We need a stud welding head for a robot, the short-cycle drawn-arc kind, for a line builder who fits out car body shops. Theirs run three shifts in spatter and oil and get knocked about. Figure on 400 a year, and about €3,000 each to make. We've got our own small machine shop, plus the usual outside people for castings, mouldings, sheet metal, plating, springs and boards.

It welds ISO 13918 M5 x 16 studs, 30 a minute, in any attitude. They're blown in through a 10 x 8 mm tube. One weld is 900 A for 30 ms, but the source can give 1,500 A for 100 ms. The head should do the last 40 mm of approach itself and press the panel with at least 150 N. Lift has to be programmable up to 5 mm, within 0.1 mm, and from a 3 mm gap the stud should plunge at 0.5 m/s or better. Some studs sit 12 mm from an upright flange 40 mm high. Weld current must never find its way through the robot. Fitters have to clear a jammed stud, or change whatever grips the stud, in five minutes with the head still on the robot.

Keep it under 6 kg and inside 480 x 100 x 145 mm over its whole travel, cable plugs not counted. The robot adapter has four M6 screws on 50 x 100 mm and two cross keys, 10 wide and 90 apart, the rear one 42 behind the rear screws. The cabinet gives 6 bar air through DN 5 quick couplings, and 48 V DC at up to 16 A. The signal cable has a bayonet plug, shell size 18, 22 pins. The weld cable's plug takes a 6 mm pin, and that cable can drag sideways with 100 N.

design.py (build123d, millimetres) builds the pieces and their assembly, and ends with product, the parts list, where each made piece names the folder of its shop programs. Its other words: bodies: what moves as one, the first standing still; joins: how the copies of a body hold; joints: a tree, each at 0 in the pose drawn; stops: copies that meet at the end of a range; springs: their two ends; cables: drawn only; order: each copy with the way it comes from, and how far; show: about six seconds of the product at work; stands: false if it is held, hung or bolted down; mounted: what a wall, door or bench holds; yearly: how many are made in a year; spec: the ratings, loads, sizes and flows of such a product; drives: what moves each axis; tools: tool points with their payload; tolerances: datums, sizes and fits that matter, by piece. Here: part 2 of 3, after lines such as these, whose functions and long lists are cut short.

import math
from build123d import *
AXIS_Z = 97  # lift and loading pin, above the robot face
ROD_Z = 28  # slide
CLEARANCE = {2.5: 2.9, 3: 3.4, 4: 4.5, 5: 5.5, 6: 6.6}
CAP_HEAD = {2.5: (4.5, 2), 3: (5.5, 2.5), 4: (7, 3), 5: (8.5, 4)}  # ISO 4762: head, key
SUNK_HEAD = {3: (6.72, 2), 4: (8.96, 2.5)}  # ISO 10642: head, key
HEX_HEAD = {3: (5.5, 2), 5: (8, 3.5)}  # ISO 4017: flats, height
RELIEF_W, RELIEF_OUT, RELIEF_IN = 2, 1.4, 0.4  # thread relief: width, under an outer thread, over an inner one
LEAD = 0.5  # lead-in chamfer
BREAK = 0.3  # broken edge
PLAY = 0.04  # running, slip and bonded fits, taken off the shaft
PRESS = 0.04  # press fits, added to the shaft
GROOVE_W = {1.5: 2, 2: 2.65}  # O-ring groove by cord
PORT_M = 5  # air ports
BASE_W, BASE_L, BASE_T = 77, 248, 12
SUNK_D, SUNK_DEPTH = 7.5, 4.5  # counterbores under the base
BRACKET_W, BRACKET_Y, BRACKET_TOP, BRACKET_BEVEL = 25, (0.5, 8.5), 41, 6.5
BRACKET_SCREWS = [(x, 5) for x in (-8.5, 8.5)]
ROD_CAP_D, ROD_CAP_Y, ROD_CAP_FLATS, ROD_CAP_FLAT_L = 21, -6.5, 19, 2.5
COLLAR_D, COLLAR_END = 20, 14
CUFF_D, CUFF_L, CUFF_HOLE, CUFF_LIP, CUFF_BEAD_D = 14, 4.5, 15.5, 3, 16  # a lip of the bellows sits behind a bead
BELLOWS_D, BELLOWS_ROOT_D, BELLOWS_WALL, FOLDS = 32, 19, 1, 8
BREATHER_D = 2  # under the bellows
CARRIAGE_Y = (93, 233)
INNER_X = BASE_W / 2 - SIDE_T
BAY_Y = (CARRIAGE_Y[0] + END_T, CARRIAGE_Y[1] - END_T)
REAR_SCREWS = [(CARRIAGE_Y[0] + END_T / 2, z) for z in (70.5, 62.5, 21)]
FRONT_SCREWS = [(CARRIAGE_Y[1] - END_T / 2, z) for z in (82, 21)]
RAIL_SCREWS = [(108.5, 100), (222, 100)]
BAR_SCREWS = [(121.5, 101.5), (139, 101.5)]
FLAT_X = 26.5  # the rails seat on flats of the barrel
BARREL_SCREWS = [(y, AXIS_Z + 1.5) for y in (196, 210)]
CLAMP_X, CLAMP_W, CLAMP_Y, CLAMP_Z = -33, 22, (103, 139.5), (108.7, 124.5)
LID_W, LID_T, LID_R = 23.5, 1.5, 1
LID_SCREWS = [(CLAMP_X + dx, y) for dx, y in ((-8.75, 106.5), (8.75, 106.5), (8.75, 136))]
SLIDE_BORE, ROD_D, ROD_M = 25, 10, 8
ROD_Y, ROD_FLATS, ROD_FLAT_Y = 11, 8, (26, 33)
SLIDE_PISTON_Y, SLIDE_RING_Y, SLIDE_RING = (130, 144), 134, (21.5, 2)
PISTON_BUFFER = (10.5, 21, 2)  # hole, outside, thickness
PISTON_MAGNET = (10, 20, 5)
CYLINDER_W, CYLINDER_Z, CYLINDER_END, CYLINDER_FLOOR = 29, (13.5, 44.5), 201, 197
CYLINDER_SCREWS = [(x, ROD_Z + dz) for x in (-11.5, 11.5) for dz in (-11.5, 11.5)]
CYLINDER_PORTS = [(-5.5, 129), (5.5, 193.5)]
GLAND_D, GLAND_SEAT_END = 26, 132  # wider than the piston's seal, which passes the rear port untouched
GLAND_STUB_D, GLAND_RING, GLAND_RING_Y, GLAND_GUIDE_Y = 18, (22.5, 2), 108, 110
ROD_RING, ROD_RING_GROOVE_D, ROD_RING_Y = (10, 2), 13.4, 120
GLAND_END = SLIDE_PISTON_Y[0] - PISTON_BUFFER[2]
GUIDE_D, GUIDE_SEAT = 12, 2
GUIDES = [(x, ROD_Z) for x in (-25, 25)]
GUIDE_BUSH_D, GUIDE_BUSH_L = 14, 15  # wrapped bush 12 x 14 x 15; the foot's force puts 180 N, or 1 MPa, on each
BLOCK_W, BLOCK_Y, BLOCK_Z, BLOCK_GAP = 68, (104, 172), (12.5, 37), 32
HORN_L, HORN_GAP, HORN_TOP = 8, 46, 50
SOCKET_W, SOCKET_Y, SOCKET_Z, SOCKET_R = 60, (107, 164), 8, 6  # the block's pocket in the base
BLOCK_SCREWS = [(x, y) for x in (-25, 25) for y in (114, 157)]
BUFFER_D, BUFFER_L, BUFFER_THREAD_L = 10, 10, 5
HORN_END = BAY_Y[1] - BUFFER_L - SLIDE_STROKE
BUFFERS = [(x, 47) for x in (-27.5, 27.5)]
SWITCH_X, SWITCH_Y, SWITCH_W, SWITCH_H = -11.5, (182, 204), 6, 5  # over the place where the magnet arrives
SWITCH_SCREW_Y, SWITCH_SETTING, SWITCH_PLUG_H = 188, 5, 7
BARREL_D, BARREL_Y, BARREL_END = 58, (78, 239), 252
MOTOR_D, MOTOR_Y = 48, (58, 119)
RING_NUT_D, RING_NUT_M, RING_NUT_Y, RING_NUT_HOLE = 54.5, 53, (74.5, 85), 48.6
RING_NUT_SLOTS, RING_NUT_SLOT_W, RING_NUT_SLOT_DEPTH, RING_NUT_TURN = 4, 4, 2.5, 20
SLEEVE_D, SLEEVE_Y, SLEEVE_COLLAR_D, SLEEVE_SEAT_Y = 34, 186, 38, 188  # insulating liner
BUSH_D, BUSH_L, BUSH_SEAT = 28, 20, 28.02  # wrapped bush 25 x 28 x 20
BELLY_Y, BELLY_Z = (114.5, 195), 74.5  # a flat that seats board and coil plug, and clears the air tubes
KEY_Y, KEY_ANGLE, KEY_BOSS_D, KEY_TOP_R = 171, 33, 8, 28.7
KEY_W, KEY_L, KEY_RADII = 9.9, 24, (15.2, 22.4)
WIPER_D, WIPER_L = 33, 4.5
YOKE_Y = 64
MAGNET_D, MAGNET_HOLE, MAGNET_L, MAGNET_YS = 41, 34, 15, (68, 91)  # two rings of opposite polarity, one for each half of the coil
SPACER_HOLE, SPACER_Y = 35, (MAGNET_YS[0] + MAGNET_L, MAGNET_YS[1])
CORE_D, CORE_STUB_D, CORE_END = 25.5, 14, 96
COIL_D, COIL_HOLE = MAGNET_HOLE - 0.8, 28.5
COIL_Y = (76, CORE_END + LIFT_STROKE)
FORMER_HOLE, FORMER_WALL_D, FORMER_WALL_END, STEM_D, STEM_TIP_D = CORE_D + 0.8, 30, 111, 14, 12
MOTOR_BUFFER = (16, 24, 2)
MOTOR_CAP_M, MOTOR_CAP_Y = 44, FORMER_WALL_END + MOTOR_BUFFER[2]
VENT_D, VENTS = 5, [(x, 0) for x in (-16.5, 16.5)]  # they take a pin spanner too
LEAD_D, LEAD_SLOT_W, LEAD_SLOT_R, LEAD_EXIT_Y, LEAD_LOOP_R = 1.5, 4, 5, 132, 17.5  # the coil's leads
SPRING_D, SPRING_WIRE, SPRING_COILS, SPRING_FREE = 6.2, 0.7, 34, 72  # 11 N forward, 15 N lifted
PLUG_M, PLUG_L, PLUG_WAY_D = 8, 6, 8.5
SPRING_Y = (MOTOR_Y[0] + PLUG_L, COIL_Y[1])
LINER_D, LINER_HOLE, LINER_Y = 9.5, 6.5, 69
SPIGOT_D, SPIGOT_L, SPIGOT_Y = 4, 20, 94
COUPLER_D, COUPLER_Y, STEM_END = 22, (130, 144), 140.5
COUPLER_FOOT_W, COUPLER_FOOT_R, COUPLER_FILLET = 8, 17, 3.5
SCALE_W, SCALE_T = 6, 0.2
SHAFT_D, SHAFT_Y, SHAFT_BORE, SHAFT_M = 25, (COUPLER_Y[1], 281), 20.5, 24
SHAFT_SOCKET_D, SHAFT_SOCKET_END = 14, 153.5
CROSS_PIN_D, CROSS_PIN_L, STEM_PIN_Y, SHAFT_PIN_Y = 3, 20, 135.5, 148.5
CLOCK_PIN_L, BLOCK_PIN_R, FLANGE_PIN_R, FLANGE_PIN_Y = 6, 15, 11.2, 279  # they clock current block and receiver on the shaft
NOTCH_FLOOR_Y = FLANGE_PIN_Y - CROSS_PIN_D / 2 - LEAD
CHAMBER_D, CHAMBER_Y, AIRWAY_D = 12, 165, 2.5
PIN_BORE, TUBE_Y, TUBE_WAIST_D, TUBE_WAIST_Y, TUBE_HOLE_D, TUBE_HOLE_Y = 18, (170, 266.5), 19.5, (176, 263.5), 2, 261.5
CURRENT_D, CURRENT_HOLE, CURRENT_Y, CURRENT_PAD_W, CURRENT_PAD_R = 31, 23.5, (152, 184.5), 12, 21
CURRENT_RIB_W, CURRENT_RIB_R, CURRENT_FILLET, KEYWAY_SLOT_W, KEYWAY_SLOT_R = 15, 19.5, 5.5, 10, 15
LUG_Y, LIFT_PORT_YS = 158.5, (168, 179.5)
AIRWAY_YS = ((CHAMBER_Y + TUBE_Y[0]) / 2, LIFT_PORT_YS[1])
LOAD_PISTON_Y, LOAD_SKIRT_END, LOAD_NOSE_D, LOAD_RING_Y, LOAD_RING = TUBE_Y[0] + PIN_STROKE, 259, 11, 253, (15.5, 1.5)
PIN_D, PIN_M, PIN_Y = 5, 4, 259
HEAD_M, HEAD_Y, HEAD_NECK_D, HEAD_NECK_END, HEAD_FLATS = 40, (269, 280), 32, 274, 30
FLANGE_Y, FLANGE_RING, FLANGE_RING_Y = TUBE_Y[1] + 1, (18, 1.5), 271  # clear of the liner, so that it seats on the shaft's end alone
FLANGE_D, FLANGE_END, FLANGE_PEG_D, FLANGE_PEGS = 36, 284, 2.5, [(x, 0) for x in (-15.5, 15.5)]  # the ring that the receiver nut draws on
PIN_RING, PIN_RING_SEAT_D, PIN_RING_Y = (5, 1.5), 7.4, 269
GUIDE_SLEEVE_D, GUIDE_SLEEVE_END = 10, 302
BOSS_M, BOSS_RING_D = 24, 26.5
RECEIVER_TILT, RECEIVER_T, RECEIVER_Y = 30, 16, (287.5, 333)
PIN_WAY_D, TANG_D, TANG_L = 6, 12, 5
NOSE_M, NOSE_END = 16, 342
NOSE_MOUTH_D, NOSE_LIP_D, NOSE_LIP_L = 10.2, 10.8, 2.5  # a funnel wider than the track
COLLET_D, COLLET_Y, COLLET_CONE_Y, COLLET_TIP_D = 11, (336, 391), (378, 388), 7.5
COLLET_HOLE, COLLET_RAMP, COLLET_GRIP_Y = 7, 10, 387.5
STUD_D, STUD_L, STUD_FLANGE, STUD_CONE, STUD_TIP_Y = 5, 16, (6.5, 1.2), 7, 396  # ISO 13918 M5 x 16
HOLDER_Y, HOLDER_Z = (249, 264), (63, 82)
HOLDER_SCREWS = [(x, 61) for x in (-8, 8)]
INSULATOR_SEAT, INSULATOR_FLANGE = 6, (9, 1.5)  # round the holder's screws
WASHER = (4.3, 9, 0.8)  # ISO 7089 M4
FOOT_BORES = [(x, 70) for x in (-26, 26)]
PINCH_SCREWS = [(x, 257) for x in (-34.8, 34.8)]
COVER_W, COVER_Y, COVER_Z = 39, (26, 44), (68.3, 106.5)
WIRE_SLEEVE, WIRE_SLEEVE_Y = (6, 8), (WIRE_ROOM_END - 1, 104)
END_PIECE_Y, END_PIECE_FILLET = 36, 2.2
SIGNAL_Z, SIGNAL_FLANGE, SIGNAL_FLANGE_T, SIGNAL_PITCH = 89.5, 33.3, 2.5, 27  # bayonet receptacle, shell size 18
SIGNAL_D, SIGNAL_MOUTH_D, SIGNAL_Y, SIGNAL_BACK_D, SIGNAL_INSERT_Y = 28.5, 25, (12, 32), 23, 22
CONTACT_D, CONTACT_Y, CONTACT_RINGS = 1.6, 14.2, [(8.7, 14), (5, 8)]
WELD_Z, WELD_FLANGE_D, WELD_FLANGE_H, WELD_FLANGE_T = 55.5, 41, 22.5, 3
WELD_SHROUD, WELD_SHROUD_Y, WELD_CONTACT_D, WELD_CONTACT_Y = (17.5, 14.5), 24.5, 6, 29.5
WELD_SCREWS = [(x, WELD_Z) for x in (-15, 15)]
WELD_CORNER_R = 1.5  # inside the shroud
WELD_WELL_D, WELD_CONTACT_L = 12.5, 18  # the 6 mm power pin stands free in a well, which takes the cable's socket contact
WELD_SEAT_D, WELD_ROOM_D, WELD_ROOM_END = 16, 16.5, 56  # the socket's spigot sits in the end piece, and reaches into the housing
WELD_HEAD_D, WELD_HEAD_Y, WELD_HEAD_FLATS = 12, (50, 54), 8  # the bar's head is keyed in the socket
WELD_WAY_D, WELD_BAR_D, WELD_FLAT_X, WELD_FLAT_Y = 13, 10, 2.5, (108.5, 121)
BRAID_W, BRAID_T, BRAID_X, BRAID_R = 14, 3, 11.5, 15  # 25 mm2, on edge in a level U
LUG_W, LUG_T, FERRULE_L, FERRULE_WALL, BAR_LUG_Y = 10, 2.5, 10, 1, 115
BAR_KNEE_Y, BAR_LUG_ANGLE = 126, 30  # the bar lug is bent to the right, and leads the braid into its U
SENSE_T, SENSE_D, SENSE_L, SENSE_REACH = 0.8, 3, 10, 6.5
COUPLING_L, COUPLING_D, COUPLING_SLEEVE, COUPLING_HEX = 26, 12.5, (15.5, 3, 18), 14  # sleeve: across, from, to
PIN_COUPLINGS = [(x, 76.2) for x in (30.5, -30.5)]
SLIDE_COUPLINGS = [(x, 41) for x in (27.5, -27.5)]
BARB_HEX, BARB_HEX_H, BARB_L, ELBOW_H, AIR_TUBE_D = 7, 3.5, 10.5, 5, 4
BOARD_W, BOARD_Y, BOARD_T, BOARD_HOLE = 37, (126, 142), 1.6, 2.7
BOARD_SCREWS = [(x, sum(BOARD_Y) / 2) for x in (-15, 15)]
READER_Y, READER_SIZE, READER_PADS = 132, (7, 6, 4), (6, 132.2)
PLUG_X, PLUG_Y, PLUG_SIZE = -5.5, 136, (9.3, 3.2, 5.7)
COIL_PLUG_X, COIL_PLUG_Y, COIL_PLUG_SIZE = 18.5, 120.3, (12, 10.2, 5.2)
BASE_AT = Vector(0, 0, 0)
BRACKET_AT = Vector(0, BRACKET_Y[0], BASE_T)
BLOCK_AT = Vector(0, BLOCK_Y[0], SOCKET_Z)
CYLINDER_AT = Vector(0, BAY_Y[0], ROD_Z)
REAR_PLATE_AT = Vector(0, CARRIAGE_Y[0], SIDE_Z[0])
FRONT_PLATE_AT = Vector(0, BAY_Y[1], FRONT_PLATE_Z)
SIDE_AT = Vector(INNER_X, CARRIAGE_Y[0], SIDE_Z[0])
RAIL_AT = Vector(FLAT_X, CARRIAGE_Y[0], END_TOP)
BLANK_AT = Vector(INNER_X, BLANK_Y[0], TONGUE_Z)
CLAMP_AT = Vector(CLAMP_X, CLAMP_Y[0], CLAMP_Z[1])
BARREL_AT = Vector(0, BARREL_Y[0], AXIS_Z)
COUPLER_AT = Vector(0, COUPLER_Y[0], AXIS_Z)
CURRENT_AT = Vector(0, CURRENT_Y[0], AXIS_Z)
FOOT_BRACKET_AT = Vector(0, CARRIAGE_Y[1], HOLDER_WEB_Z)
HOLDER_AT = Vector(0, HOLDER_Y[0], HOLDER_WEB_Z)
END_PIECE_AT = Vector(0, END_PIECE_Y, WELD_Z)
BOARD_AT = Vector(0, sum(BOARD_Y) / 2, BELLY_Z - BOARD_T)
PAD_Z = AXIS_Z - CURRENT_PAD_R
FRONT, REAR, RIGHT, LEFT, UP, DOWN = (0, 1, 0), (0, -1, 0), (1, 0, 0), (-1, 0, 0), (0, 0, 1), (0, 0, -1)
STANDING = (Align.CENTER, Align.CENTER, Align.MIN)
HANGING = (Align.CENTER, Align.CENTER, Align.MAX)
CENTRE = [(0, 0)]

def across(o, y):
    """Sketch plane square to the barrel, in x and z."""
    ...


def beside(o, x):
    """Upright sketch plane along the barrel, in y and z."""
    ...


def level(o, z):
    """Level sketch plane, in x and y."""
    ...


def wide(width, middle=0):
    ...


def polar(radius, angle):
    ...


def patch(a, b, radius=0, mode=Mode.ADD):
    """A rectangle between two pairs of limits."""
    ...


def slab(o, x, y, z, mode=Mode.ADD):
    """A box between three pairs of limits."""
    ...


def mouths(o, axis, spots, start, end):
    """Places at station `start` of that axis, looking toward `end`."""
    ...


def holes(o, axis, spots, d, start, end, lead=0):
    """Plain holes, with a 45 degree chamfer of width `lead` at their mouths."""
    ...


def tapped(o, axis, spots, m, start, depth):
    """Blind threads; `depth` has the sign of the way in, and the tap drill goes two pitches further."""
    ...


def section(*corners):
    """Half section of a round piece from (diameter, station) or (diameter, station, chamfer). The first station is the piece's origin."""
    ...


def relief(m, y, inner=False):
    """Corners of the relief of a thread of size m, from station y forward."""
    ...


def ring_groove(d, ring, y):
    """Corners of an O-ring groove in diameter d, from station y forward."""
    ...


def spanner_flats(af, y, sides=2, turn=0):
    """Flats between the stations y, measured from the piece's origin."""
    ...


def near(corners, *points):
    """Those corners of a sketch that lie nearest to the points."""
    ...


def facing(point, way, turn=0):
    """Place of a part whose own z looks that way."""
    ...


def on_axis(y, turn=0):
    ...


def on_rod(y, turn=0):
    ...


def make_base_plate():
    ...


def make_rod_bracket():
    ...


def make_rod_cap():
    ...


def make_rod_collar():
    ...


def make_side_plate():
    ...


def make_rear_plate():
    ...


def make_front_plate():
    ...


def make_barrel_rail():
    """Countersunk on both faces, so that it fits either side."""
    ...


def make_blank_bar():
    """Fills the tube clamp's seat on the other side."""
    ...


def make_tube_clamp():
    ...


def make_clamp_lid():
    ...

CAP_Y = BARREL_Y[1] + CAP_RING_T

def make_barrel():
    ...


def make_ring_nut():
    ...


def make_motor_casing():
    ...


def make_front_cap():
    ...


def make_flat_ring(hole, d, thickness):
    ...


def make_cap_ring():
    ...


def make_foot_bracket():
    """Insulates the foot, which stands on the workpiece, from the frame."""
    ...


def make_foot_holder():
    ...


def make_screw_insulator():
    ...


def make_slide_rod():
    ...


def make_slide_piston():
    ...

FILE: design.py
def make_piston_buffer():
    return make_flat_ring(*PISTON_BUFFER)


def make_bearing_block():
    o = BLOCK_AT
    with BuildPart() as block:
        with BuildSketch(beside(o, 0)):
            patch(BLOCK_Y, BLOCK_Z)
            patch((HORN_END - HORN_L, HORN_END), (BLOCK_Z[0], HORN_TOP))
        extrude(amount=BLOCK_W / 2, both=True)
        slab(o, wide(BLOCK_GAP), BLOCK_Y, (BLOCK_Z[0] + LEAD, HORN_TOP), Mode.SUBTRACT)
        slab(o, wide(HORN_GAP), BLOCK_Y, (BLOCK_Z[1], HORN_TOP), Mode.SUBTRACT)
        with BuildSketch(level(o, SOCKET_Z)):
            patch(wide(SOCKET_W - 0.2), (SOCKET_Y[0] + 0.1, SOCKET_Y[1] - 0.1), SOCKET_R)
        extrude(amount=BLOCK_Z[0] - SOCKET_Z)
        holes(o, "y", GUIDES, GUIDE_BUSH_D, *BLOCK_Y, BREAK)
        holes(o, "y", GUIDES, GUIDE_BUSH_D, *BLOCK_Y[::-1], BREAK)
        tapped(o, "z", BLOCK_SCREWS, 4, SOCKET_Z, 9)
    return block.part


def make_guide_rod():
    rear, front, d = BAY_Y[0] - GUIDE_SEAT, BAY_Y[1] + GUIDE_SEAT, GUIDE_D - PLAY
    o = Vector(0, rear, 0)
    with BuildPart() as rod:
        revolve(section((0, rear), (d, rear, LEAD), (d, front, LEAD), (0, front)), Axis.Y)
        tapped(o, "y", CENTRE, 4, rear, 10.5)
        tapped(o, "y", CENTRE, 4, front, -10.5)
    return rod.part


def make_slide_cylinder():
    o, rear, top = CYLINDER_AT, BAY_Y[0], CYLINDER_Z[1]
    with BuildPart() as cylinder:
        slab(o, wide(CYLINDER_W), (rear, CYLINDER_END), CYLINDER_Z)
        holes(o, "y", [(0, ROD_Z)], GLAND_D, rear, GLAND_SEAT_END, LEAD)
        holes(o, "y", [(0, ROD_Z)], SLIDE_BORE, GLAND_SEAT_END, CYLINDER_FLOOR, (GLAND_D - SLIDE_BORE) / 2)
        tapped(o, "y", CYLINDER_SCREWS, 3, rear, 7)
        holes(o, "z", CYLINDER_PORTS, PORT_M, top, ROD_Z)
        tapped(o, "z", [(SWITCH_X, SWITCH_SCREW_Y)], 3, top, -6)
    return cylinder.part


GLAND_Y = CARRIAGE_Y[0] - CUFF_L


def make_gland():
    stub, d, relieved, bead = GLAND_STUB_D + PRESS, GLAND_D - PLAY, ROD_D + 0.5, CARRIAGE_Y[0] - CUFF_LIP
    with BuildPart() as gland:
        revolve(section((relieved, GLAND_Y), (CUFF_BEAD_D, GLAND_Y, LEAD), (CUFF_BEAD_D, bead), (CUFF_D, bead), (CUFF_D, CARRIAGE_Y[0]),
                        (stub, CARRIAGE_Y[0], LEAD), (stub, BAY_Y[0]), (d, BAY_Y[0], BREAK),
                        *ring_groove(d, GLAND_RING, GLAND_RING_Y), (d, GLAND_END, LEAD), (ROD_D, GLAND_END, BREAK),
                        *ring_groove(ROD_D, (ROD_RING_GROOVE_D, ROD_RING[1]), ROD_RING_Y)[::-1], (ROD_D, GLAND_GUIDE_Y), (relieved, GLAND_GUIDE_Y)), Axis.Y)
    return gland.part


# ---- Barrel, inside
def make_barrel_liner():
    """Insulates the lift shaft, which carries the weld current."""
    d = SLEEVE_D - PLAY
    with BuildPart() as liner:
        revolve(section((BUSH_SEAT, SLEEVE_Y, LEAD), (SLEEVE_COLLAR_D, SLEEVE_Y, BREAK), (SLEEVE_COLLAR_D, SLEEVE_SEAT_Y), (d, SLEEVE_SEAT_Y),
                        (d, BARREL_END, LEAD), (BUSH_SEAT, BARREL_END, LEAD)), Axis.Y)
    return liner.part


def make_lift_key():
    """Insulates, and keeps the lift shaft from turning. Its boss is bonded in the barrel's wall, and its back lies in the bore."""
    low, back = KEY_RADII
    with BuildPart() as key:
        with BuildSketch(Plane.XY.offset(low)):
            SlotOverall(KEY_L, KEY_W, rotation=90)
        extrude(amount=back - low)
        with Locations((0, 0, back)):
            Cylinder((KEY_BOSS_D - PLAY) / 2, KEY_TOP_R - back, align=STANDING)
        chamfer(key.edges().group_by(Axis.Z)[-1], BREAK)
    return key.part


# ---- Lift motor
def make_motor_core():
    rear, stub = MOTOR_Y[0], CORE_STUB_D + PRESS
    with BuildPart() as core:
        revolve(section((PLUG_M, rear), (stub, rear, LEAD), (stub, YOKE_Y), (CORE_D, YOKE_Y, BREAK), (CORE_D, CORE_END, LEAD), (LINER_D, CORE_END, BREAK),
                        (LINER_D, LINER_Y), (PLUG_M, LINER_Y)), Axis.Y)
    return core.part


def make_magnet_spacer():
    """Keeps the two magnets apart, which draw each other onto it."""
    (rear, front), d = SPACER_Y, MAGNET_D - PLAY
    with BuildPart() as spacer:
        revolve(section((SPACER_HOLE, rear, BREAK), (d, rear, LEAD), (d, front, LEAD), (SPACER_HOLE, front, BREAK)), Axis.Y)
    return spacer.part


def make_spring_liner():
    d = LINER_D - 0.1
    with BuildPart() as liner:
        revolve(section((LINER_HOLE, LINER_Y, BREAK), (d, LINER_Y, BREAK), (d, CORE_END - LEAD), (LINER_HOLE, CORE_END - LEAD)), Axis.Y)
    return liner.part


def make_lift_spring():
    with BuildPart() as spring:
        Cylinder(SPRING_D / 2, SPRING_Y[1] - SPRING_Y[0], align=STANDING)
        Cylinder(SPRING_D / 2 - SPRING_WIRE, SPRING_Y[1] - SPRING_Y[0], align=STANDING, mode=Mode.SUBTRACT)
    return spring.part


def make_motor_cap():
    hole = STEM_D + 1
    with BuildPart() as cap:
        revolve(section((hole, MOTOR_CAP_Y, BREAK), (MOTOR_CAP_M, MOTOR_CAP_Y, LEAD), (MOTOR_CAP_M, MOTOR_Y[1], LEAD), (hole, MOTOR_Y[1], BREAK)), Axis.Y)
        holes(Vector(0, MOTOR_CAP_Y, 0), "y", VENTS, VENT_D, MOTOR_CAP_Y, MOTOR_Y[1])
    return cap.part


def make_motor_buffer():
    return make_flat_ring(*MOTOR_BUFFER)


def make_coil_former():
    """The coil's leads are potted in the slot along its stem."""
    (rear, wall), seat, shoulder, tip = COIL_Y, COIL_HOLE - PLAY, COUPLER_Y[0], STEM_TIP_D - PLAY
    o = Vector(0, rear, 0)
    with BuildPart() as former:
        revolve(section((FORMER_HOLE, rear), (seat, rear, BREAK), (seat, wall), (FORMER_WALL_D, wall), (FORMER_WALL_D, FORMER_WALL_END, LEAD),
                        (STEM_D, FORMER_WALL_END), (STEM_D, shoulder), (tip, shoulder), (tip, STEM_END, LEAD), (0, STEM_END), (0, wall),
                        (FORMER_HOLE, wall)), Axis.Y)
        holes(o, "y", CENTRE, SPIGOT_D + 0.1, wall, SPIGOT_Y + SPIGOT_L)
        holes(o, "x", [(STEM_PIN_Y, 0)], CROSS_PIN_D, -STEM_D, STEM_D)
        with BuildSketch(level(o, LEAD_SLOT_R)):
            SlotCenterPoint((0, STEM_END), (0, wall), LEAD_SLOT_W)
        extrude(amount=FORMER_WALL_D, mode=Mode.SUBTRACT)
    return former.part


def make_coupler():
    """Joins the coil to the lift shaft, and carries the encoder's scale on its foot."""
    o, (rear, front), spigot = COUPLER_AT, COUPLER_Y, SHAFT_SOCKET_D - PLAY
    with BuildPart() as coupler:
        with BuildSketch(Plane.XZ) as outline:
            Circle(COUPLER_D / 2)
            Rectangle(COUPLER_FOOT_W, COUPLER_FOOT_R, align=(Align.CENTER, Align.MAX))
            fillet(outline.vertices().filter_by(lambda v: -COUPLER_D / 2 < v.Y < -1), COUPLER_FILLET)
        extrude(amount=front - rear, dir=FRONT)
        revolve(Pos(0, front - rear) * section((0, front), (spigot, front), (spigot, SHAFT_SOCKET_END - LEAD, LEAD), (0, SHAFT_SOCKET_END - LEAD)), Axis.Y)
        holes(o, "y", [(0, AXIS_Z)], STEM_TIP_D, rear, STEM_END + LEAD, BREAK)
        holes(o, "x", [(STEM_PIN_Y, AXIS_Z), (SHAFT_PIN_Y, AXIS_Z)], CROSS_PIN_D, -COUPLER_D, COUPLER_D)
        slab(o, wide(LEAD_SLOT_W), wide(LEAD_SLOT_W, LEAD_EXIT_Y), (AXIS_Z, AXIS_Z + COUPLER_D), Mode.SUBTRACT)  # the leads come out here
    return coupler.part


# ---- Lift shaft and loading cylinder
def make_lift_shaft():
    """The current block is soldered on its journal, against the shoulder; the notch in its front end takes the receiver's pin."""
    (rear, front), d, journal, step = SHAFT_Y, SHAFT_D - PLAY, CURRENT_HOLE - 0.1, SHAFT_BORE - 0.5
    o = Vector(0, rear, 0)
    with BuildPart() as shaft:
        revolve(section((SHAFT_SOCKET_D, rear, BREAK), (journal, rear, LEAD), (journal, CURRENT_Y[1]), (d, CURRENT_Y[1]), (d, HEAD_Y[0]),
                        *relief(SHAFT_M, HEAD_Y[0]), (SHAFT_M, HEAD_Y[0] + RELIEF_W), (SHAFT_M, front, BREAK), (SHAFT_BORE, front, BREAK),
                        (SHAFT_BORE, TUBE_Y[0] + 0.6), (step, TUBE_Y[0] + 0.6), (step, TUBE_Y[0]), (CHAMBER_D, TUBE_Y[0]), (CHAMBER_D, CHAMBER_Y),
                        (0, CHAMBER_Y), (0, SHAFT_SOCKET_END), (SHAFT_SOCKET_D, SHAFT_SOCKET_END)), Axis.Y)
        holes(o, "x", [(SHAFT_PIN_Y, 0)], CROSS_PIN_D, -SHAFT_D, SHAFT_D)
        holes(o, "z", [(0, y) for y in AIRWAY_YS], AIRWAY_D, -SHAFT_D, 0)
        holes(o, "z", [(0, LUG_Y)], CROSS_PIN_D, SHAFT_D, BLOCK_PIN_R - CLOCK_PIN_L - LEAD)
        slab(o, wide(CROSS_PIN_D + 0.1), (NOTCH_FLOOR_Y, front), (0, SHAFT_D), Mode.SUBTRACT)
    return shaft.part


def make_cylinder_liner():
    """Return air runs forward along its waist, and enters the bore ahead of the piston."""
    (rear, front), d = TUBE_Y, SHAFT_BORE - PLAY
    with BuildPart() as liner:
        revolve(section((PIN_BORE, rear), (d, rear, 1), (d, TUBE_WAIST_Y[0] - 1), (TUBE_WAIST_D, TUBE_WAIST_Y[0]), (TUBE_WAIST_D, TUBE_WAIST_Y[1]),
                        (d, TUBE_WAIST_Y[1] + 1), (d, front, BREAK), (PIN_BORE, front, LEAD)), Axis.Y)
        holes(Vector(0, rear, 0), "z", [(0, TUBE_HOLE_Y)], TUBE_HOLE_D, -d, d)
    return liner.part


def make_current_block():
    """Takes the weld braid and both air lines; the lift key runs in its rib."""
    o, (rear, front), pad = CURRENT_AT, CURRENT_Y, AXIS_Z - CURRENT_PAD_R
    with BuildPart() as block:
        with BuildSketch(Plane.XZ) as outline:
            with PolarLocations(0, 1, KEY_ANGLE):
                Circle(CURRENT_D / 2)
            Rectangle(CURRENT_PAD_W, CURRENT_PAD_R, align=(Align.CENTER, Align.MAX))
            Rectangle(CURRENT_RIB_R, CURRENT_RIB_W, rotation=KEY_ANGLE, align=(Align.MIN, Align.CENTER))
            fillet(outline.vertices().filter_by(lambda v: math.hypot(v.X, v.Y) < CURRENT_D / 2 + 0.1), CURRENT_FILLET)
            with PolarLocations(KEYWAY_SLOT_R, 1, KEY_ANGLE):
                Rectangle(CURRENT_RIB_R, KEYWAY_SLOT_W, align=(Align.MIN, Align.CENTER), mode=Mode.SUBTRACT)
        extrude(amount=front - rear, dir=FRONT)
        holes(o, "y", [(0, AXIS_Z)], CURRENT_HOLE, front, rear, BREAK)
        holes(o, "z", [(0, LUG_Y)], CROSS_PIN_D, AXIS_Z + CURRENT_D, AXIS_Z)
        holes(o, "z", [(0, y) for y in (LUG_Y, *LIFT_PORT_YS)], PORT_M, pad, AXIS_Z)
    return block.part


def make_shaft_head():
    rear, front = HEAD_Y
    with BuildPart() as head:
        revolve(section((SHAFT_M, rear), (HEAD_NECK_D, rear, LEAD), (HEAD_NECK_D, HEAD_NECK_END), (HEAD_M, HEAD_NECK_END, LEAD), (HEAD_M, front, LEAD),
                        (SHAFT_M, front, BREAK)), Axis.Y)
        spanner_flats(HEAD_FLATS, (0, HEAD_NECK_END - rear - LEAD))
    return head.part


GUIDE_SLEEVE_Y = RECEIVER_Y[0] + TANG_L


def make_receiver_flange():
    front, spigot, hole, tang = RECEIVER_Y[0], SHAFT_BORE - PLAY, PIN_D + 0.3, GUIDE_SLEEVE_D - 0.1
    with BuildPart() as flange:
        revolve(section((hole, FLANGE_Y, BREAK), (spigot, FLANGE_Y, LEAD), *ring_groove(spigot, FLANGE_RING, FLANGE_RING_Y), (spigot, SHAFT_Y[1]),
                        (BOSS_M, SHAFT_Y[1], BREAK), (BOSS_M, front, LEAD), (tang, front), (tang, GUIDE_SLEEVE_Y, BREAK), (hole, GUIDE_SLEEVE_Y),
                        *ring_groove(hole, (PIN_RING_SEAT_D, PIN_RING[1]), PIN_RING_Y)[::-1]), Axis.Y)
        holes(Vector(0, FLANGE_Y, 0), "z", [(0, FLANGE_PIN_Y)], CROSS_PIN_D, SHAFT_BORE, FLANGE_PIN_R - CLOCK_PIN_L)
    return flange.part


BOSS_RING_Y = SHAFT_Y[1] + BREAK

def make_flange_ring():
    """Screwed on the flange behind the receiver nut, which it keeps captive."""
    rear, front = BOSS_RING_Y, RECEIVER_Y[0]
    with BuildPart() as ring:
        revolve(section((BOSS_M, rear), (FLANGE_D, rear, BREAK), (FLANGE_D, FLANGE_END, BREAK), (BOSS_RING_D, FLANGE_END), (BOSS_RING_D, front, BREAK),
                        (BOSS_M, front)), Axis.Y)
        holes(Vector(0, rear, 0), "y", FLANGE_PEGS, FLANGE_PEG_D, rear, FLANGE_END)
    return ring.part


def make_guide_sleeve():
    """Guides the loading pin; the lid's set screw holds it."""
    d = GUIDE_SLEEVE_D - PLAY
    with BuildPart() as sleeve:
        revolve(section((PIN_D, GUIDE_SLEEVE_Y, BREAK), (d, GUIDE_SLEEVE_Y, BREAK), (d, GUIDE_SLEEVE_END, BREAK), (PIN_D, GUIDE_SLEEVE_END)), Axis.Y)
    return sleeve.part


NOSE_Y = RECEIVER_Y[1] - TANG_L - NOSE_LIP_L


def make_receiver_nose():
    tang, shoulder, floor = TANG_D - 0.1, RECEIVER_Y[1], COLLET_Y[0] - LEAD
    with BuildPart() as nose:
        revolve(section((NOSE_MOUTH_D, NOSE_Y), (NOSE_LIP_D, NOSE_Y), (tang, NOSE_Y + NOSE_LIP_L), (tang, shoulder), (NOSE_M, shoulder, LEAD),
                        (NOSE_M, NOSE_END, LEAD), (COLLET_D, NOSE_END, BREAK), (COLLET_D, floor), (COLLET_HOLE, floor)), Axis.Y)
    return nose.part


def make_loading_piston():
    rear, front, d = LOAD_PISTON_Y, FLANGE_Y, PIN_BORE - 2 * PLAY
    with BuildPart() as piston:
        revolve(section((0, rear), (d, rear, LEAD), *ring_groove(d, LOAD_RING, LOAD_RING_Y), (d, LOAD_SKIRT_END, BREAK), (LOAD_NOSE_D, LOAD_SKIRT_END),
                        (LOAD_NOSE_D, front, LEAD), (0, front)), Axis.Y)
        tapped(Vector(0, rear, 0), "y", CENTRE, PIN_M, front, PIN_Y - front - 1.5)
    return piston.part


def make_loading_pin():
    d, shoulder, tip = PIN_D - PLAY, FLANGE_Y, STUD_TIP_Y - STUD_L
    with BuildPart() as pin:
        revolve(section((0, PIN_Y), (PIN_M, PIN_Y, LEAD), (PIN_M, shoulder - RELIEF_W), (PIN_M - 1, shoulder - RELIEF_W), (PIN_M - 1, shoulder), (d, shoulder),
                        (d, tip, BREAK), (0, tip)), Axis.Y)
    return pin.part


# ---- Weld current and encoder
def make_weld_socket():
    """Shrouds the weld contact; the slot in its spigot keys the weld bar."""
    o, flange, spigot_end = END_PIECE_AT, END_PIECE_Y - WELD_FLANGE_T, WELD_HEAD_Y[1] - BREAK
    with BuildPart() as socket:
        with BuildSketch(Plane.XZ):
            Circle(WELD_FLANGE_D / 2)
            Rectangle(WELD_FLANGE_D, WELD_FLANGE_H, mode=Mode.INTERSECT)
        extrude(amount=WELD_FLANGE_T)
        with BuildSketch(Plane.XZ.offset(WELD_FLANGE_T)) as shroud:
            RegularPolygon(WELD_SHROUD[0] / 2, 6, major_radius=False, rotation=30)
            fillet(shroud.vertices(), 2)
            RegularPolygon(WELD_SHROUD[1] / 2, 6, major_radius=False, rotation=30, mode=Mode.SUBTRACT)
            fillet(shroud.face().inner_wires()[0].vertices(), WELD_CORNER_R)
        extrude(amount=flange - WELD_SHROUD_Y)
        with mouths(o, "y", [(0, WELD_Z)], END_PIECE_Y, spigot_end):
            Cylinder(WELD_SEAT_D / 2 - 0.05, spigot_end - END_PIECE_Y, align=STANDING)
        slab(o, wide(WELD_HEAD_FLATS + 0.1), WELD_HEAD_Y, wide(WELD_SEAT_D, WELD_Z), Mode.SUBTRACT)
        holes(o, "y", [(0, WELD_Z)], WELD_CONTACT_D + 0.1, flange, spigot_end)
        holes(o, "y", [(0, WELD_Z)], WELD_WELL_D, flange, WELD_CONTACT_Y + WELD_CONTACT_L)
        holes(o, "y", WELD_SCREWS, CLEARANCE[4], flange, END_PIECE_Y)
    return socket.part


def make_weld_bar():
    """Contact pin, head and conductor in one piece; the braid's lug is screwed to the flat on its right."""
    rear, (neck, shoulder), front = WELD_CONTACT_Y, WELD_HEAD_Y, WELD_FLAT_Y[1]
    o = Vector(0, rear, 0)
    with BuildPart() as bar:
        revolve(section((0, rear), (WELD_CONTACT_D, rear, 1.2), (WELD_CONTACT_D, neck), (WELD_HEAD_D, neck, BREAK), (WELD_HEAD_D, shoulder),
                        (WELD_BAR_D, shoulder), (WELD_BAR_D, front, LEAD), (0, front)), Axis.Y)
        spanner_flats(WELD_HEAD_FLATS, (neck - rear, shoulder + LEAD - rear))
        slab(o, (WELD_FLAT_X, WELD_BAR_D), WELD_FLAT_Y, wide(WELD_HEAD_D), Mode.SUBTRACT)
        holes(o, "x", [(BAR_LUG_Y, 0)], 5, WELD_FLAT_X, -WELD_BAR_D)
    return bar.part


def make_weld_bar_sleeve():
    """Its flange shuts the bar's head in, against the connector housing."""
    rear, seat, front = WELD_HEAD_Y[1], WELD_ROOM_END - 0.1, WELD_FLAT_Y[0] - LEAD
    flange, d, hole = WELD_SEAT_D - 0.2, WELD_WAY_D - 0.2, WELD_BAR_D + 0.1
    with BuildPart() as sleeve:
        revolve(section((hole, rear), (flange, rear, BREAK), (flange, seat), (d, seat), (d, front, BREAK), (hole, front)), Axis.Y)
    return sleeve.part


def make_encoder_board():
    with BuildPart() as board:
        with BuildSketch():
            Rectangle(BOARD_W, BOARD_Y[1] - BOARD_Y[0])
            with Locations(*[(x, y - BOARD_AT.Y) for x, y in BOARD_SCREWS]):
                Circle(BOARD_HOLE / 2, mode=Mode.SUBTRACT)
        extrude(amount=BOARD_T)
    return board.part


# ---- Bought parts
def hex_socket(af, top, depth):
    with BuildSketch(Plane.XY.offset(top)) as socket:
        RegularPolygon(af / 2, 6, major_radius=False)
    extrude(socket.sketch, -depth, mode=Mode.SUBTRACT)


def make_cap_screw(m, length):
    """ISO 4762"""
    head, key = CAP_HEAD[m]
    with BuildPart() as screw:
        Cylinder(head / 2, m, align=STANDING)
        Cylinder(m / 2, length, align=HANGING)
        chamfer(screw.edges().group_by(Axis.Z)[-1] + screw.edges().group_by(Axis.Z)[0], m / 10)
        hex_socket(key, m, 0.55 * m)
    return screw.part


def make_sunk_screw(m, length):
    """ISO 10642"""
    head, key = SUNK_HEAD[m]
    with BuildPart() as screw:
        Cone(m / 2, head / 2, (head - m) / 2, align=HANGING)
        Cylinder(m / 2, length, align=HANGING)
        chamfer(screw.edges().group_by(Axis.Z)[0], m / 10)
        hex_socket(key, 0, 0.44 * m)
    return screw.part


def make_set_screw(m, length):
    """ISO 4026"""
    with BuildPart() as screw:
        Cylinder(m / 2, length, align=HANGING)
        chamfer(screw.edges().group_by(Axis.Z)[0], 0.12 * m)
        hex_socket(m / 2, 0, 0.4 * length)
    return screw.part


def make_hex_screw(m, length):
    """ISO 4017"""
    flats, height = HEX_HEAD[m]
    with BuildPart() as screw:
        with BuildSketch():
            RegularPolygon(flats / 2, 6, major_radius=False)
        extrude(amount=height)
        Cylinder(m / 2, length, align=HANGING)
        chamfer(screw.edges().group_by(Axis.Z)[0], 0.12 * m)
    return screw.part


BELLOWS_Y = (COLLAR_END, CARRIAGE_Y[0])


def make_bellows():
    length = BELLOWS_Y[1] - BELLOWS_Y[0]
    pitch = (length - 2 * CUFF_L) / FOLDS
    zigzag = [((BELLOWS_D if k % 2 else BELLOWS_ROOT_D) / 2, CUFF_L + k * pitch / 2) for k in range(2 * FOLDS + 1)]
    lining = [(r - (BELLOWS_ROOT_D - CUFF_HOLE) / 2, y) for r, y in reversed(zigzag)]
    cuff = [(CUFF_HOLE / 2, CUFF_LIP), (CUFF_D / 2 - 0.25, CUFF_LIP), (CUFF_D / 2 - 0.25, 0), (BELLOWS_ROOT_D / 2, 0)]
    with BuildPart() as bellows:
        with BuildSketch() as wall:
            Polygon(*cuff, *zigzag, *[(r, length - y) for r, y in reversed(cuff)], *lining, align=None)
            fillet(wall.vertices().group_by(Axis.X)[-1], BELLOWS_WALL)
        revolve(axis=Axis.Y)
        holes(Vector(), "z", [(0, zigzag[-2][1])], BREATHER_D, -BELLOWS_D, 0)
    return bellows.part


CONTACTS = [polar(radius, 90 + k * 360 / count) for radius, count in CONTACT_RINGS for k in range(count)]


def make_receptacle_shell():
    o, (rear, front), flange = Vector(0, COVER_Y[0], 0), SIGNAL_Y, COVER_Y[0] - SIGNAL_FLANGE_T
    insert_d = SIGNAL_BACK_D - 2
    with BuildPart() as shell:
        with BuildSketch(across(o, flange)):
            RectangleRounded(SIGNAL_FLANGE, SIGNAL_FLANGE, 3)
            with GridLocations(SIGNAL_PITCH, SIGNAL_PITCH, 2, 2):
                Circle(CLEARANCE[3] / 2, mode=Mode.SUBTRACT)
        extrude(amount=SIGNAL_FLANGE_T, dir=FRONT)
        with mouths(o, "y", CENTRE, rear, front):
            Cylinder(SIGNAL_D / 2, flange - rear, align=STANDING)
            Cylinder(SIGNAL_BACK_D / 2, front - rear, align=STANDING)
        fillet(shell.edges().filter_by(GeomType.CIRCLE).filter_by(lambda e: abs(e.radius - SIGNAL_D / 2) < 0.01).sort_by(Axis.Y)[-1], 1)
        for angle in (68, 188, 308):  # bayonet studs
            with Locations(Location((0, rear + 3.5 - o.Y, 0), (0, angle, 0))):
                Cylinder(1, SIGNAL_D / 2 + 1.2, align=STANDING)
        holes(o, "y", CENTRE, SIGNAL_MOUTH_D, rear, SIGNAL_INSERT_Y, BREAK)
        holes(o, "y", CENTRE, insert_d, rear, front)
        with BuildSketch(across(o, rear)):  # keyways
            for angle, width in ((90, 3), (-10, 1.4), (-55, 1.4), (200, 1.4), (235, 1.4)):
                with PolarLocations(SIGNAL_MOUTH_D / 2, 1, angle):
                    Rectangle(1.8, width)
        extrude(amount=SIGNAL_INSERT_Y - rear, dir=FRONT, mode=Mode.SUBTRACT)
    return shell.part


def make_receptacle_insert():
    length = SIGNAL_Y[1] - SIGNAL_INSERT_Y + 1
    with BuildPart() as insert:
        revolve(section((0, 0), (SIGNAL_MOUTH_D, 0), (SIGNAL_MOUTH_D, 1), (SIGNAL_BACK_D - 2, 1), (SIGNAL_BACK_D - 2, length), (0, length)), Axis.Y)
        holes(Vector(), "y", CONTACTS, CONTACT_D, 0, SIGNAL_Y[1])
    return insert.part


def make_signal_contact():
    with BuildPart() as contact:
        revolve(section((0, CONTACT_Y), (CONTACT_D, CONTACT_Y, 0.4), (CONTACT_D, SIGNAL_Y[1]), (0, SIGNAL_Y[1])), Axis.Y)
    return contact.part


PORT_L = 4  # thread of couplings and tube fittings


def make_coupling_body():
    """Seats on z = 0, the thread points to -z."""
    hex_h = COUPLING_L - COUPLING_SLEEVE[2]
    with BuildPart() as body:
        with BuildSketch():
            RegularPolygon(COUPLING_HEX / 2, 6, major_radius=False)
        extrude(amount=hex_h)
        with BuildSketch(Plane.XZ) as turned:  # the corners are turned to the sleeve's size, and bevelled
            patch((0, COUPLING_SLEEVE[0] / 2), (0, hex_h))
            chamfer(turned.vertices().group_by(Axis.X)[-1], (COUPLING_SLEEVE[0] - COUPLING_HEX) / 2 + 0.1)
        revolve(axis=Axis.Z, mode=Mode.INTERSECT)
        Cylinder(COUPLING_D / 2, COUPLING_L, align=STANDING)
        with Locations((0, 0, COUPLING_L)):
            Cylinder(COUPLING_D / 2 + 0.6, COUPLING_SLEEVE[1], align=HANGING)
        Cylinder(PORT_M / 2, PORT_L, align=HANGING)
        fillet(body.edges().group_by(Axis.Z)[-1], 1)
        holes(Vector(), "z", CENTRE, 9.5, COUPLING_L, COUPLING_L - 7, LEAD)
        holes(Vector(), "z", CENTRE, 6.5, COUPLING_L, COUPLING_L - 14)
        holes(Vector(), "z", CENTRE, AIRWAY_D, COUPLING_L, -PORT_L)
    return body.part


def make_coupling_sleeve(fluted):
    d, start, end = COUPLING_SLEEVE
    length = end - start
    with BuildPart() as sleeve:
        with Locations((0, 0, COUPLING_L - end)):
            Cylinder(d / 2, length, align=STANDING)
        chamfer(sleeve.edges().filter_by(GeomType.CIRCLE), LEAD)
        with BuildSketch(Plane.XY.offset(COUPLING_L - start - 2 * length / 3)):  # groove behind the grip
            Circle(d)
            Circle(d / 2 - BREAK, mode=Mode.SUBTRACT)
        extrude(amount=-0.8, mode=Mode.SUBTRACT)
        if fluted:
            with BuildSketch(Plane.XY.offset(COUPLING_L - start)):
                with PolarLocations(d / 2, 48):
                    Rectangle(0.5, 0.5)
            extrude(amount=-2 * length / 3, mode=Mode.SUBTRACT)
        holes(Vector(), "z", CENTRE, COUPLING_D, 0, COUPLING_L)
    return sleeve.part


def make_stud():
    """The tip of its shallow cone lies on z = 0, the shank stands up."""
    d, height = STUD_FLANGE
    rim = d / 2 * math.tan(math.radians(STUD_CONE))
    with BuildPart() as stud:
        with BuildSketch(Plane.XZ) as half:
            Polygon((0, 0), (d / 2, rim), (d / 2, height), (STUD_D / 2, height), (STUD_D / 2, STUD_L), (0, STUD_L), align=None)
            fillet(near(half.vertices(), (d / 2, rim)), BREAK)
            chamfer(near(half.vertices(), (STUD_D / 2, STUD_L)), LEAD)
        revolve(axis=Axis.Z)
    return stud.part


def make_wrapped_bush(bore, d, length):
    wall = (d - bore) / 2
    with BuildPart() as bush:
        Cylinder(d / 2, length, align=STANDING)
        chamfer(bush.edges().filter_by(GeomType.CIRCLE), 0.6 * wall, 0.6 * wall * math.tan(math.radians(20)), reference=bush.faces().filter_by(GeomType.CYLINDER)[0])
        Cylinder(bore / 2, length, align=STANDING, mode=Mode.SUBTRACT)
        chamfer(bush.edges().filter_by(GeomType.CIRCLE).sort_by(SortBy.RADIUS)[:2], 0.2 * wall)
        with Locations((0, -d / 2, 0)):
            Box(0.1 + 0.008 * d, d, length, align=STANDING, mode=Mode.SUBTRACT)  # the joint
    return bush.part


def make_piston_magnet():
    hole, d, thickness = PISTON_MAGNET
    with BuildPart() as magnet:
        Cylinder(d / 2, thickness, align=STANDING)
        Cylinder(hole / 2, thickness, align=STANDING, mode=Mode.SUBTRACT)
        fillet(magnet.edges().filter_by(GeomType.CIRCLE), BREAK)
    return magnet.part


def make_bush(hole, d, length):
    """The motor's magnets and coil, and the wire sleeves: a ring along y."""
    with BuildPart() as bush:
        revolve(section((hole, 0, 0.2), (d, 0, BREAK), (d, length, BREAK), (hole, length, 0.2)), Axis.Y)
    return bush.part


def make_o_ring(bore, cord):
    with BuildPart() as ring:
        Torus((bore + cord) / 2, cord / 2)
    return ring.part


def make_wiper():
    with BuildPart() as wiper:
        revolve(section((SHAFT_D + 3, 0), (WIPER_D, 0), (WIPER_D, WIPER_L), (SHAFT_D + 1, WIPER_L), (SHAFT_D - 0.2, WIPER_L - 1), (SHAFT_D + 3, 1)), Axis.Y)
    return wiper.part


def make_dowel(d, length):
    """ISO 2338"""
    with BuildPart() as dowel:
        Cylinder(d / 2, length, align=STANDING)
        chamfer(dowel.edges().filter_by(GeomType.CIRCLE), d / 10)
    return dowel.part


def make_spring_pin(length):
    """ISO 8752, drawn as fitted."""
    with BuildPart() as pin:
        Cylinder(CROSS_PIN_D / 2, length)
        chamfer(pin.edges().filter_by(GeomType.CIRCLE), BREAK)
        Cylinder(0.3 * CROSS_PIN_D, length, mode=Mode.SUBTRACT)
        Box(0.12 * CROSS_PIN_D, CROSS_PIN_D, length, align=(Align.CENTER, Align.MAX, Align.CENTER), mode=Mode.SUBTRACT)
    return pin.part


def make_slide_buffer():
    with BuildPart() as buffer:
        Cylinder(BUFFER_D / 2, BUFFER_L, align=STANDING)
        fillet(buffer.edges().group_by(Axis.Z)[-1], 1)
        holes(Vector(), "z", CENTRE, 3, 0, BUFFER_THREAD_L)
    return buffer.part


def make_barb():
    """Seats on z = 0, the thread points to -z."""
    with BuildPart() as barb:
        with BuildSketch():
            RegularPolygon(BARB_HEX / 2, 6, major_radius=False)
        extrude(amount=BARB_HEX_H)
        Cylinder(AIR_TUBE_D / 2 - 0.4, BARB_L, align=STANDING)
        Cylinder(PORT_M / 2, PORT_L, align=HANGING)
        holes(Vector(), "z", CENTRE, 2, -PORT_L, BARB_L)
    return barb.part


def make_elbow():
    """A banjo on its hollow screw; the barb points to +x."""
    with BuildPart() as elbow:
        Cylinder(BARB_HEX / 2, ELBOW_H + 2, align=STANDING)
        with BuildSketch(Plane.XY.offset(ELBOW_H + 2)):
            RegularPolygon(BARB_HEX / 2, 6, major_radius=False)
        extrude(amount=2)
        Cylinder(PORT_M / 2, PORT_L, align=HANGING)
        with mouths(Vector(), "x", [(0, ELBOW_H)], 0, BARB_L):
            Cylinder(AIR_TUBE_D / 2 - 0.4, BARB_L, align=STANDING)
        holes(Vector(), "z", CENTRE, AIRWAY_D, -PORT_L, ELBOW_H + 1.2)
        holes(Vector(), "x", [(0, ELBOW_H)], 2, 0, BARB_L)
    return elbow.part


FERRULE_T, FERRULE_H = BRAID_T + 2 * FERRULE_WALL, BRAID_W + 2 * FERRULE_WALL
BAR_LUG_AT, BRAID_LUG_AT = Vector(WELD_FLAT_X, BAR_LUG_Y, WELD_Z), Vector(0, LUG_Y, PAD_Z)
BAR_KNEE, BAR_BRAID_WAY = Vector(WELD_FLAT_X + LUG_T, BAR_KNEE_Y, WELD_Z), Vector(polar(1, 90 - BAR_LUG_ANGLE))


def ferrule(o, rear, way):
    """Holds the braid on edge, and opens that way from the middle of its rear face."""
    with Locations(Plane(rear - o, x_dir=UP, z_dir=way)):
        Box(FERRULE_H, FERRULE_T, FERRULE_L, align=STANDING)
        with Locations((0, 0, FERRULE_WALL)):
            Box(BRAID_W, BRAID_T, FERRULE_L, align=STANDING, mode=Mode.SUBTRACT)


def make_bar_lug():
    o = BAR_LUG_AT
    with BuildPart() as lug:
        slab(o, (WELD_FLAT_X, WELD_FLAT_X + LUG_T), (WELD_FLAT_Y[0] + LEAD, BAR_KNEE_Y), wide(LUG_W, WELD_Z))
        revolve(lug.faces().sort_by(Axis.Y)[-1], Axis(BAR_KNEE - o, DOWN), BAR_LUG_ANGLE)
        ferrule(o, BAR_KNEE, BAR_BRAID_WAY)
        holes(o, "x", [(BAR_LUG_Y, WELD_Z)], 5.3, WELD_FLAT_X, WELD_FLAT_X + LUG_T)
    return lug.part


def make_braid_lug():
    """The palm lies under the current block, and the ferrule hangs on its left."""
    o, outside, y = BRAID_LUG_AT, FERRULE_T / 2 - BRAID_X, wide(LUG_W, LUG_Y)
    with BuildPart() as lug:
        slab(o, (outside, CURRENT_PAD_W / 2), y, (PAD_Z - LUG_T, PAD_Z))
        slab(o, (outside, outside + LUG_T), y, (WELD_Z - FERRULE_H / 2, PAD_Z))
        ferrule(o, Vector(-BRAID_X, y[0], WELD_Z), FRONT)
        holes(o, "z", [(0, LUG_Y)], 5.3, PAD_Z, PAD_Z - LUG_T)
    return lug.part


def make_sense_terminal():
    """The ring lies on z = 0; the sleeve with the resistor stands beside the screw's head."""
    with BuildPart() as terminal:
        with BuildSketch():
            Circle(4.5)
            Rectangle(SENSE_REACH, SENSE_D - 1, align=(Align.MIN, Align.CENTER))
            Circle(5.3 / 2, mode=Mode.SUBTRACT)
        extrude(amount=SENSE_T)
        with Locations((SENSE_REACH, 0)):
            Cylinder(SENSE_D / 2, SENSE_L, align=STANDING)
    return terminal.part


def make_home_switch():
    """With its plug on top."""
    o = Vector(SWITCH_X, SWITCH_SCREW_Y, 0)
    with BuildPart() as switch:
        slab(o, wide(SWITCH_W, SWITCH_X), SWITCH_Y, (0, SWITCH_H))
        slab(o, wide(SWITCH_W, SWITCH_X), (SWITCH_Y[1] - SWITCH_W, SWITCH_Y[1]), (SWITCH_H, SWITCH_H + SWITCH_PLUG_H))
        with BuildSketch():
            SlotCenterToCenter(SWITCH_SETTING, CLEARANCE[3], rotation=90)
        extrude(amount=SWITCH_H, mode=Mode.SUBTRACT)
    return switch.part


def make_scale():
    with BuildPart() as scale_strip:
        Box(SCALE_W, COUPLER_Y[1] - COUPLER_Y[0], SCALE_T, align=(Align.CENTER, Align.MIN, Align.MAX))
    return scale_strip.part


def make_block(size):
    """The read head, and the sockets with their plugs in them; each is built below z = 0."""
    with BuildPart() as block:
        Box(*size, align=HANGING)
    return block.part


def make_washer():
    hole, d, thickness = WASHER
    with BuildPart() as washer:
        Cylinder(d / 2, thickness, align=STANDING)
        Cylinder(hole / 2, thickness, align=STANDING, mode=Mode.SUBTRACT)
    return washer.part


def both_sides(spots):
    """Screws through the two side plates."""
    return [facing((side * BASE_W / 2, y, z), (side, 0, 0)) for side in (1, -1) for y, z in spots]


def from_behind(y, spots, turn=0):
    return [facing((x, y, z), REAR, turn) for x, z in spots]


def from_ahead(y, spots, turn=0):
    return [facing((x, y, z), FRONT, turn) for x, z in spots]


def in_groove(z, y, cord):
    return facing((0, y + GROOVE_W[cord] / 2, z), FRONT)


KEY_WAY = (math.cos(math.radians(KEY_ANGLE)), 0, math.sin(math.radians(KEY_ANGLE)))
CYLINDER_BARBS, BLOCK_BARBS = (190, -50), (45, 135)  # the way each elbow points, seen from above
FOOT_X, FOOT_Z = FOOT_BORES[0]
KEY_PLACE = on_axis(KEY_Y, 90 - KEY_ANGLE)
STOP_COLLAR_PLACE = Location((FOOT_X, HOLDER_Y[1], FOOT_Z), (0, 130, 0))
COUPLINGS = [PIN_COUPLINGS[0], SLIDE_COUPLINGS[0], PIN_COUPLINGS[1], SLIDE_COUPLINGS[1]]
COUPLING_PLACES = from_behind(CARRIAGE_Y[0], COUPLINGS)

if __name__ == "__main__":
    side_plate, rail, guide_rod, contact = make_side_plate(), make_barrel_rail(), make_guide_rod(), make_signal_contact()
    guide_bush, shaft_bush = make_wrapped_bush(GUIDE_D, GUIDE_BUSH_D, GUIDE_BUSH_L), make_wrapped_bush(SHAFT_D, BUSH_D, BUSH_L)
    wire_sleeve, insulator, washer = make_bush(*WIRE_SLEEVE, WIRE_SLEEVE_Y[1] - WIRE_SLEEVE_Y[0]), make_screw_insulator(), make_washer()
    coupling, sleeve, barb, elbow = make_coupling_body(), make_coupling_sleeve(fluted=False), make_barb(), make_elbow()
    m4x10, m4x16, m4x20, m4x40 = (make_cap_screw(4, length) for length in (10, 16, 20, 40))
    m3x10, m3x16, m3x25 = (make_cap_screw(3, length) for length in (10, 16, 25))
    m5x10, m5x20 = (make_cap_screw(5, length) for length in (10, 20))
    small_screw, cross_pin, clock_pin = make_cap_screw(2.5, 6), make_spring_pin(CROSS_PIN_L), make_spring_pin(CLOCK_PIN_L)
    sunk_m4, sunk_m3, buffer = make_sunk_screw(4, 16), make_sunk_screw(3, 14), make_slide_buffer()
    magnet = make_bush(MAGNET_HOLE, MAGNET_D, MAGNET_L)
    assembly = Compound(children=[
        Location(BASE_AT) * make_base_plate(),  # Base plate-1
        Location(BRACKET_AT) * make_rod_bracket(),  # Rod bracket-1
        *[facing((x, y, SUNK_DEPTH), DOWN) * m4x16 for x, y in BRACKET_SCREWS],  # Bracket screw, thread lock
        Location(BLOCK_AT) * make_bearing_block(),  # Bearing block-1
        *[facing((x, y, SUNK_DEPTH), DOWN) * m4x10 for x, y in BLOCK_SCREWS],  # Block screw, thread lock
        *[facing((x, y, z), FRONT) * guide_bush for x, z in GUIDES for y in (BLOCK_Y[0], BLOCK_Y[1] - GUIDE_BUSH_L)],  # Guide bush
        on_rod(ROD_CAP_Y, 10) * make_rod_cap(),  # Rod cap-1
        on_rod(BRACKET_Y[1]) * make_rod_collar(),  # Rod collar-1
        on_rod(ROD_Y) * make_slide_rod(),  # Slide rod-1
        on_rod(SLIDE_PISTON_Y[0]) * make_slide_piston(),  # Slide piston-1
        in_groove(ROD_Z, SLIDE_RING_Y, SLIDE_RING[1]) * make_o_ring(*SLIDE_RING),  # Slide piston seal-1
        on_rod(GLAND_END) * make_piston_buffer(),  # Piston buffer-1
        facing((0, SLIDE_PISTON_Y[1], ROD_Z), REAR) * make_piston_magnet(),  # Piston magnet-1
        on_rod(BELLOWS_Y[0]) * make_bellows(),  # Bellows-1

        Location(REAR_PLATE_AT) * make_rear_plate(),  # Rear plate-1
        Location(FRONT_PLATE_AT) * make_front_plate(),  # Front plate-1
        *[Location((x, SIDE_AT.Y, SIDE_AT.Z)) * side_plate for x in (INNER_X, -BASE_W / 2)],  # Side plate
        *[place * m4x10 for place in both_sides(REAR_SCREWS + FRONT_SCREWS + RAIL_SCREWS[:1])],  # Side screw, thread lock
        *[place * m4x10 for place in both_sides(RAIL_SCREWS[1:])],  # Corner screw, thread lock
        *[place * m5x10 for place in both_sides(BAR_SCREWS)],  # Clamp screw, thread lock
        *[Location((x, BAY_Y[0] - GUIDE_SEAT, z)) * guide_rod for x, z in GUIDES],  # Guide rod
        *[place * m4x16 for place in from_behind(CARRIAGE_Y[0], GUIDES)],  # Rear guide screw, thread lock
        *[place * sunk_m4 for place in from_ahead(CARRIAGE_Y[1], GUIDES)],  # Front guide screw, thread lock
        *[place * buffer for place in from_behind(BAY_Y[1], BUFFERS)],  # Slide buffer
        *[place * sunk_m3 for place in from_ahead(CARRIAGE_Y[1], BUFFERS)],  # Buffer screw, thread lock
        on_rod(GLAND_Y) * make_gland(),  # Gland-1
        in_groove(ROD_Z, GLAND_RING_Y, GLAND_RING[1]) * make_o_ring(*GLAND_RING),  # Gland seal-1
        in_groove(ROD_Z, ROD_RING_Y, ROD_RING[1]) * make_o_ring(*ROD_RING),  # Rod seal-1
        Location(CYLINDER_AT) * make_slide_cylinder(),  # Slide cylinder-1
        *[place * m3x16 for place in from_behind(CARRIAGE_Y[0], CYLINDER_SCREWS)],  # Cylinder screw, thread lock
        *[facing((x, y, CYLINDER_Z[1]), UP, turn) * elbow for (x, y), turn in zip(CYLINDER_PORTS, CYLINDER_BARBS)],  # Cylinder elbow
        Location((SWITCH_X, SWITCH_SCREW_Y, CYLINDER_Z[1])) * make_home_switch(),  # Home switch-1
        facing((SWITCH_X, SWITCH_SCREW_Y, CYLINDER_Z[1] + SWITCH_H), UP) * make_hex_screw(3, 10),  # Switch screw, thread lock-1

        Location(BARREL_AT) * make_barrel(),  # Barrel-1
        on_axis(SLEEVE_Y) * make_barrel_liner(),  # Barrel liner-1
        *[facing((0, y, AXIS_Z), FRONT) * shaft_bush for y in (SLEEVE_Y + LEAD, BARREL_END - LEAD - BUSH_L)],  # Shaft bush
        *[Location((x, RAIL_AT.Y, RAIL_AT.Z)) * rail for x in (FLAT_X, -INNER_X)],  # Barrel rail
        *[facing((side * INNER_X, y, z), (side, 0, 0)) * sunk_m4 for side in (1, -1) for y, z in BARREL_SCREWS],  # Rail screw, thread lock
        Location(BLANK_AT) * make_blank_bar(),  # Blank bar-1
        Location(CLAMP_AT) * make_tube_clamp(),  # Tube clamp-1
        Location(CLAMP_AT) * make_clamp_lid(),  # Clamp lid-1
        *[facing((x, y, CLAMP_Z[1] + LID_T), UP) * small_screw for x, y in LID_SCREWS],  # Lid screw, thread lock
        KEY_PLACE * make_lift_key(),  # Lift key-1
        on_axis(BARREL_Y[1]) * make_cap_ring(),  # Cap ring-1
        on_axis(CAP_Y) * make_front_cap(),  # Front cap-1
        on_axis(BARREL_END) * make_wiper(),  # Wiper-1
        on_axis(RING_NUT_Y[0], RING_NUT_TURN) * make_ring_nut(),  # Ring nut-1
        on_axis(MOTOR_Y[0]) * make_motor_casing(),  # Motor casing-1
        on_axis(MOTOR_Y[0]) * make_motor_core(),  # Motor core-1
        on_axis(MAGNET_YS[0]) * magnet,  # Rear motor magnet-1

        on_axis(SPACER_Y[0]) * make_magnet_spacer(),  # Magnet spacer-1
        on_axis(MAGNET_YS[1]) * magnet,  # Motor magnet-1
        on_axis(LINER_Y) * make_spring_liner(),  # Spring liner-1
        facing((0, SPRING_Y[0], AXIS_Z), FRONT) * make_lift_spring(),  # Lift spring-1
        facing((0, MOTOR_Y[0], AXIS_Z), REAR) * make_set_screw(PLUG_M, PLUG_L),  # Spring screw, thread lock-1
        on_axis(MOTOR_CAP_Y) * make_motor_cap(),  # Motor cap-1
        on_axis(FORMER_WALL_END) * make_motor_buffer(),  # Motor buffer-1
        Location(BOARD_AT) * make_encoder_board(),  # Encoder board-1
        Location((PLUG_X, PLUG_Y, BOARD_AT.Z)) * make_block(PLUG_SIZE),  # Encoder plug-1
        facing((0, READER_Y, BELLY_Z), DOWN) * make_block(READER_SIZE),  # Read head-1
        Location((COIL_PLUG_X, COIL_PLUG_Y, BELLY_Z)) * make_block(COIL_PLUG_SIZE),  # Coil plug-1
        *[facing((x, y, BOARD_AT.Z), DOWN) * small_screw for x, y in BOARD_SCREWS],  # Board screw, thread lock

        Location(FOOT_BRACKET_AT) * make_foot_bracket(),  # Foot bracket-1
        Location(HOLDER_AT) * make_foot_holder(),  # Foot holder-1
        *[Location((x, HOLDER_Y[0] + BREAK, z)) * insulator for x, z in HOLDER_SCREWS],  # Screw insulator
        *[place * washer for place in from_ahead(HOLDER_Y[1] + INSULATOR_FLANGE[1], HOLDER_SCREWS)],  # Holder washer
        *[place * m4x40 for place in from_ahead(HOLDER_Y[1] + INSULATOR_FLANGE[1] + WASHER[2], HOLDER_SCREWS)],  # Holder screw, thread lock
        *[facing((x, y, HOLDER_Z[0]), DOWN) * m4x16 for x, y in PINCH_SCREWS],  # Pinch screw, thread lock
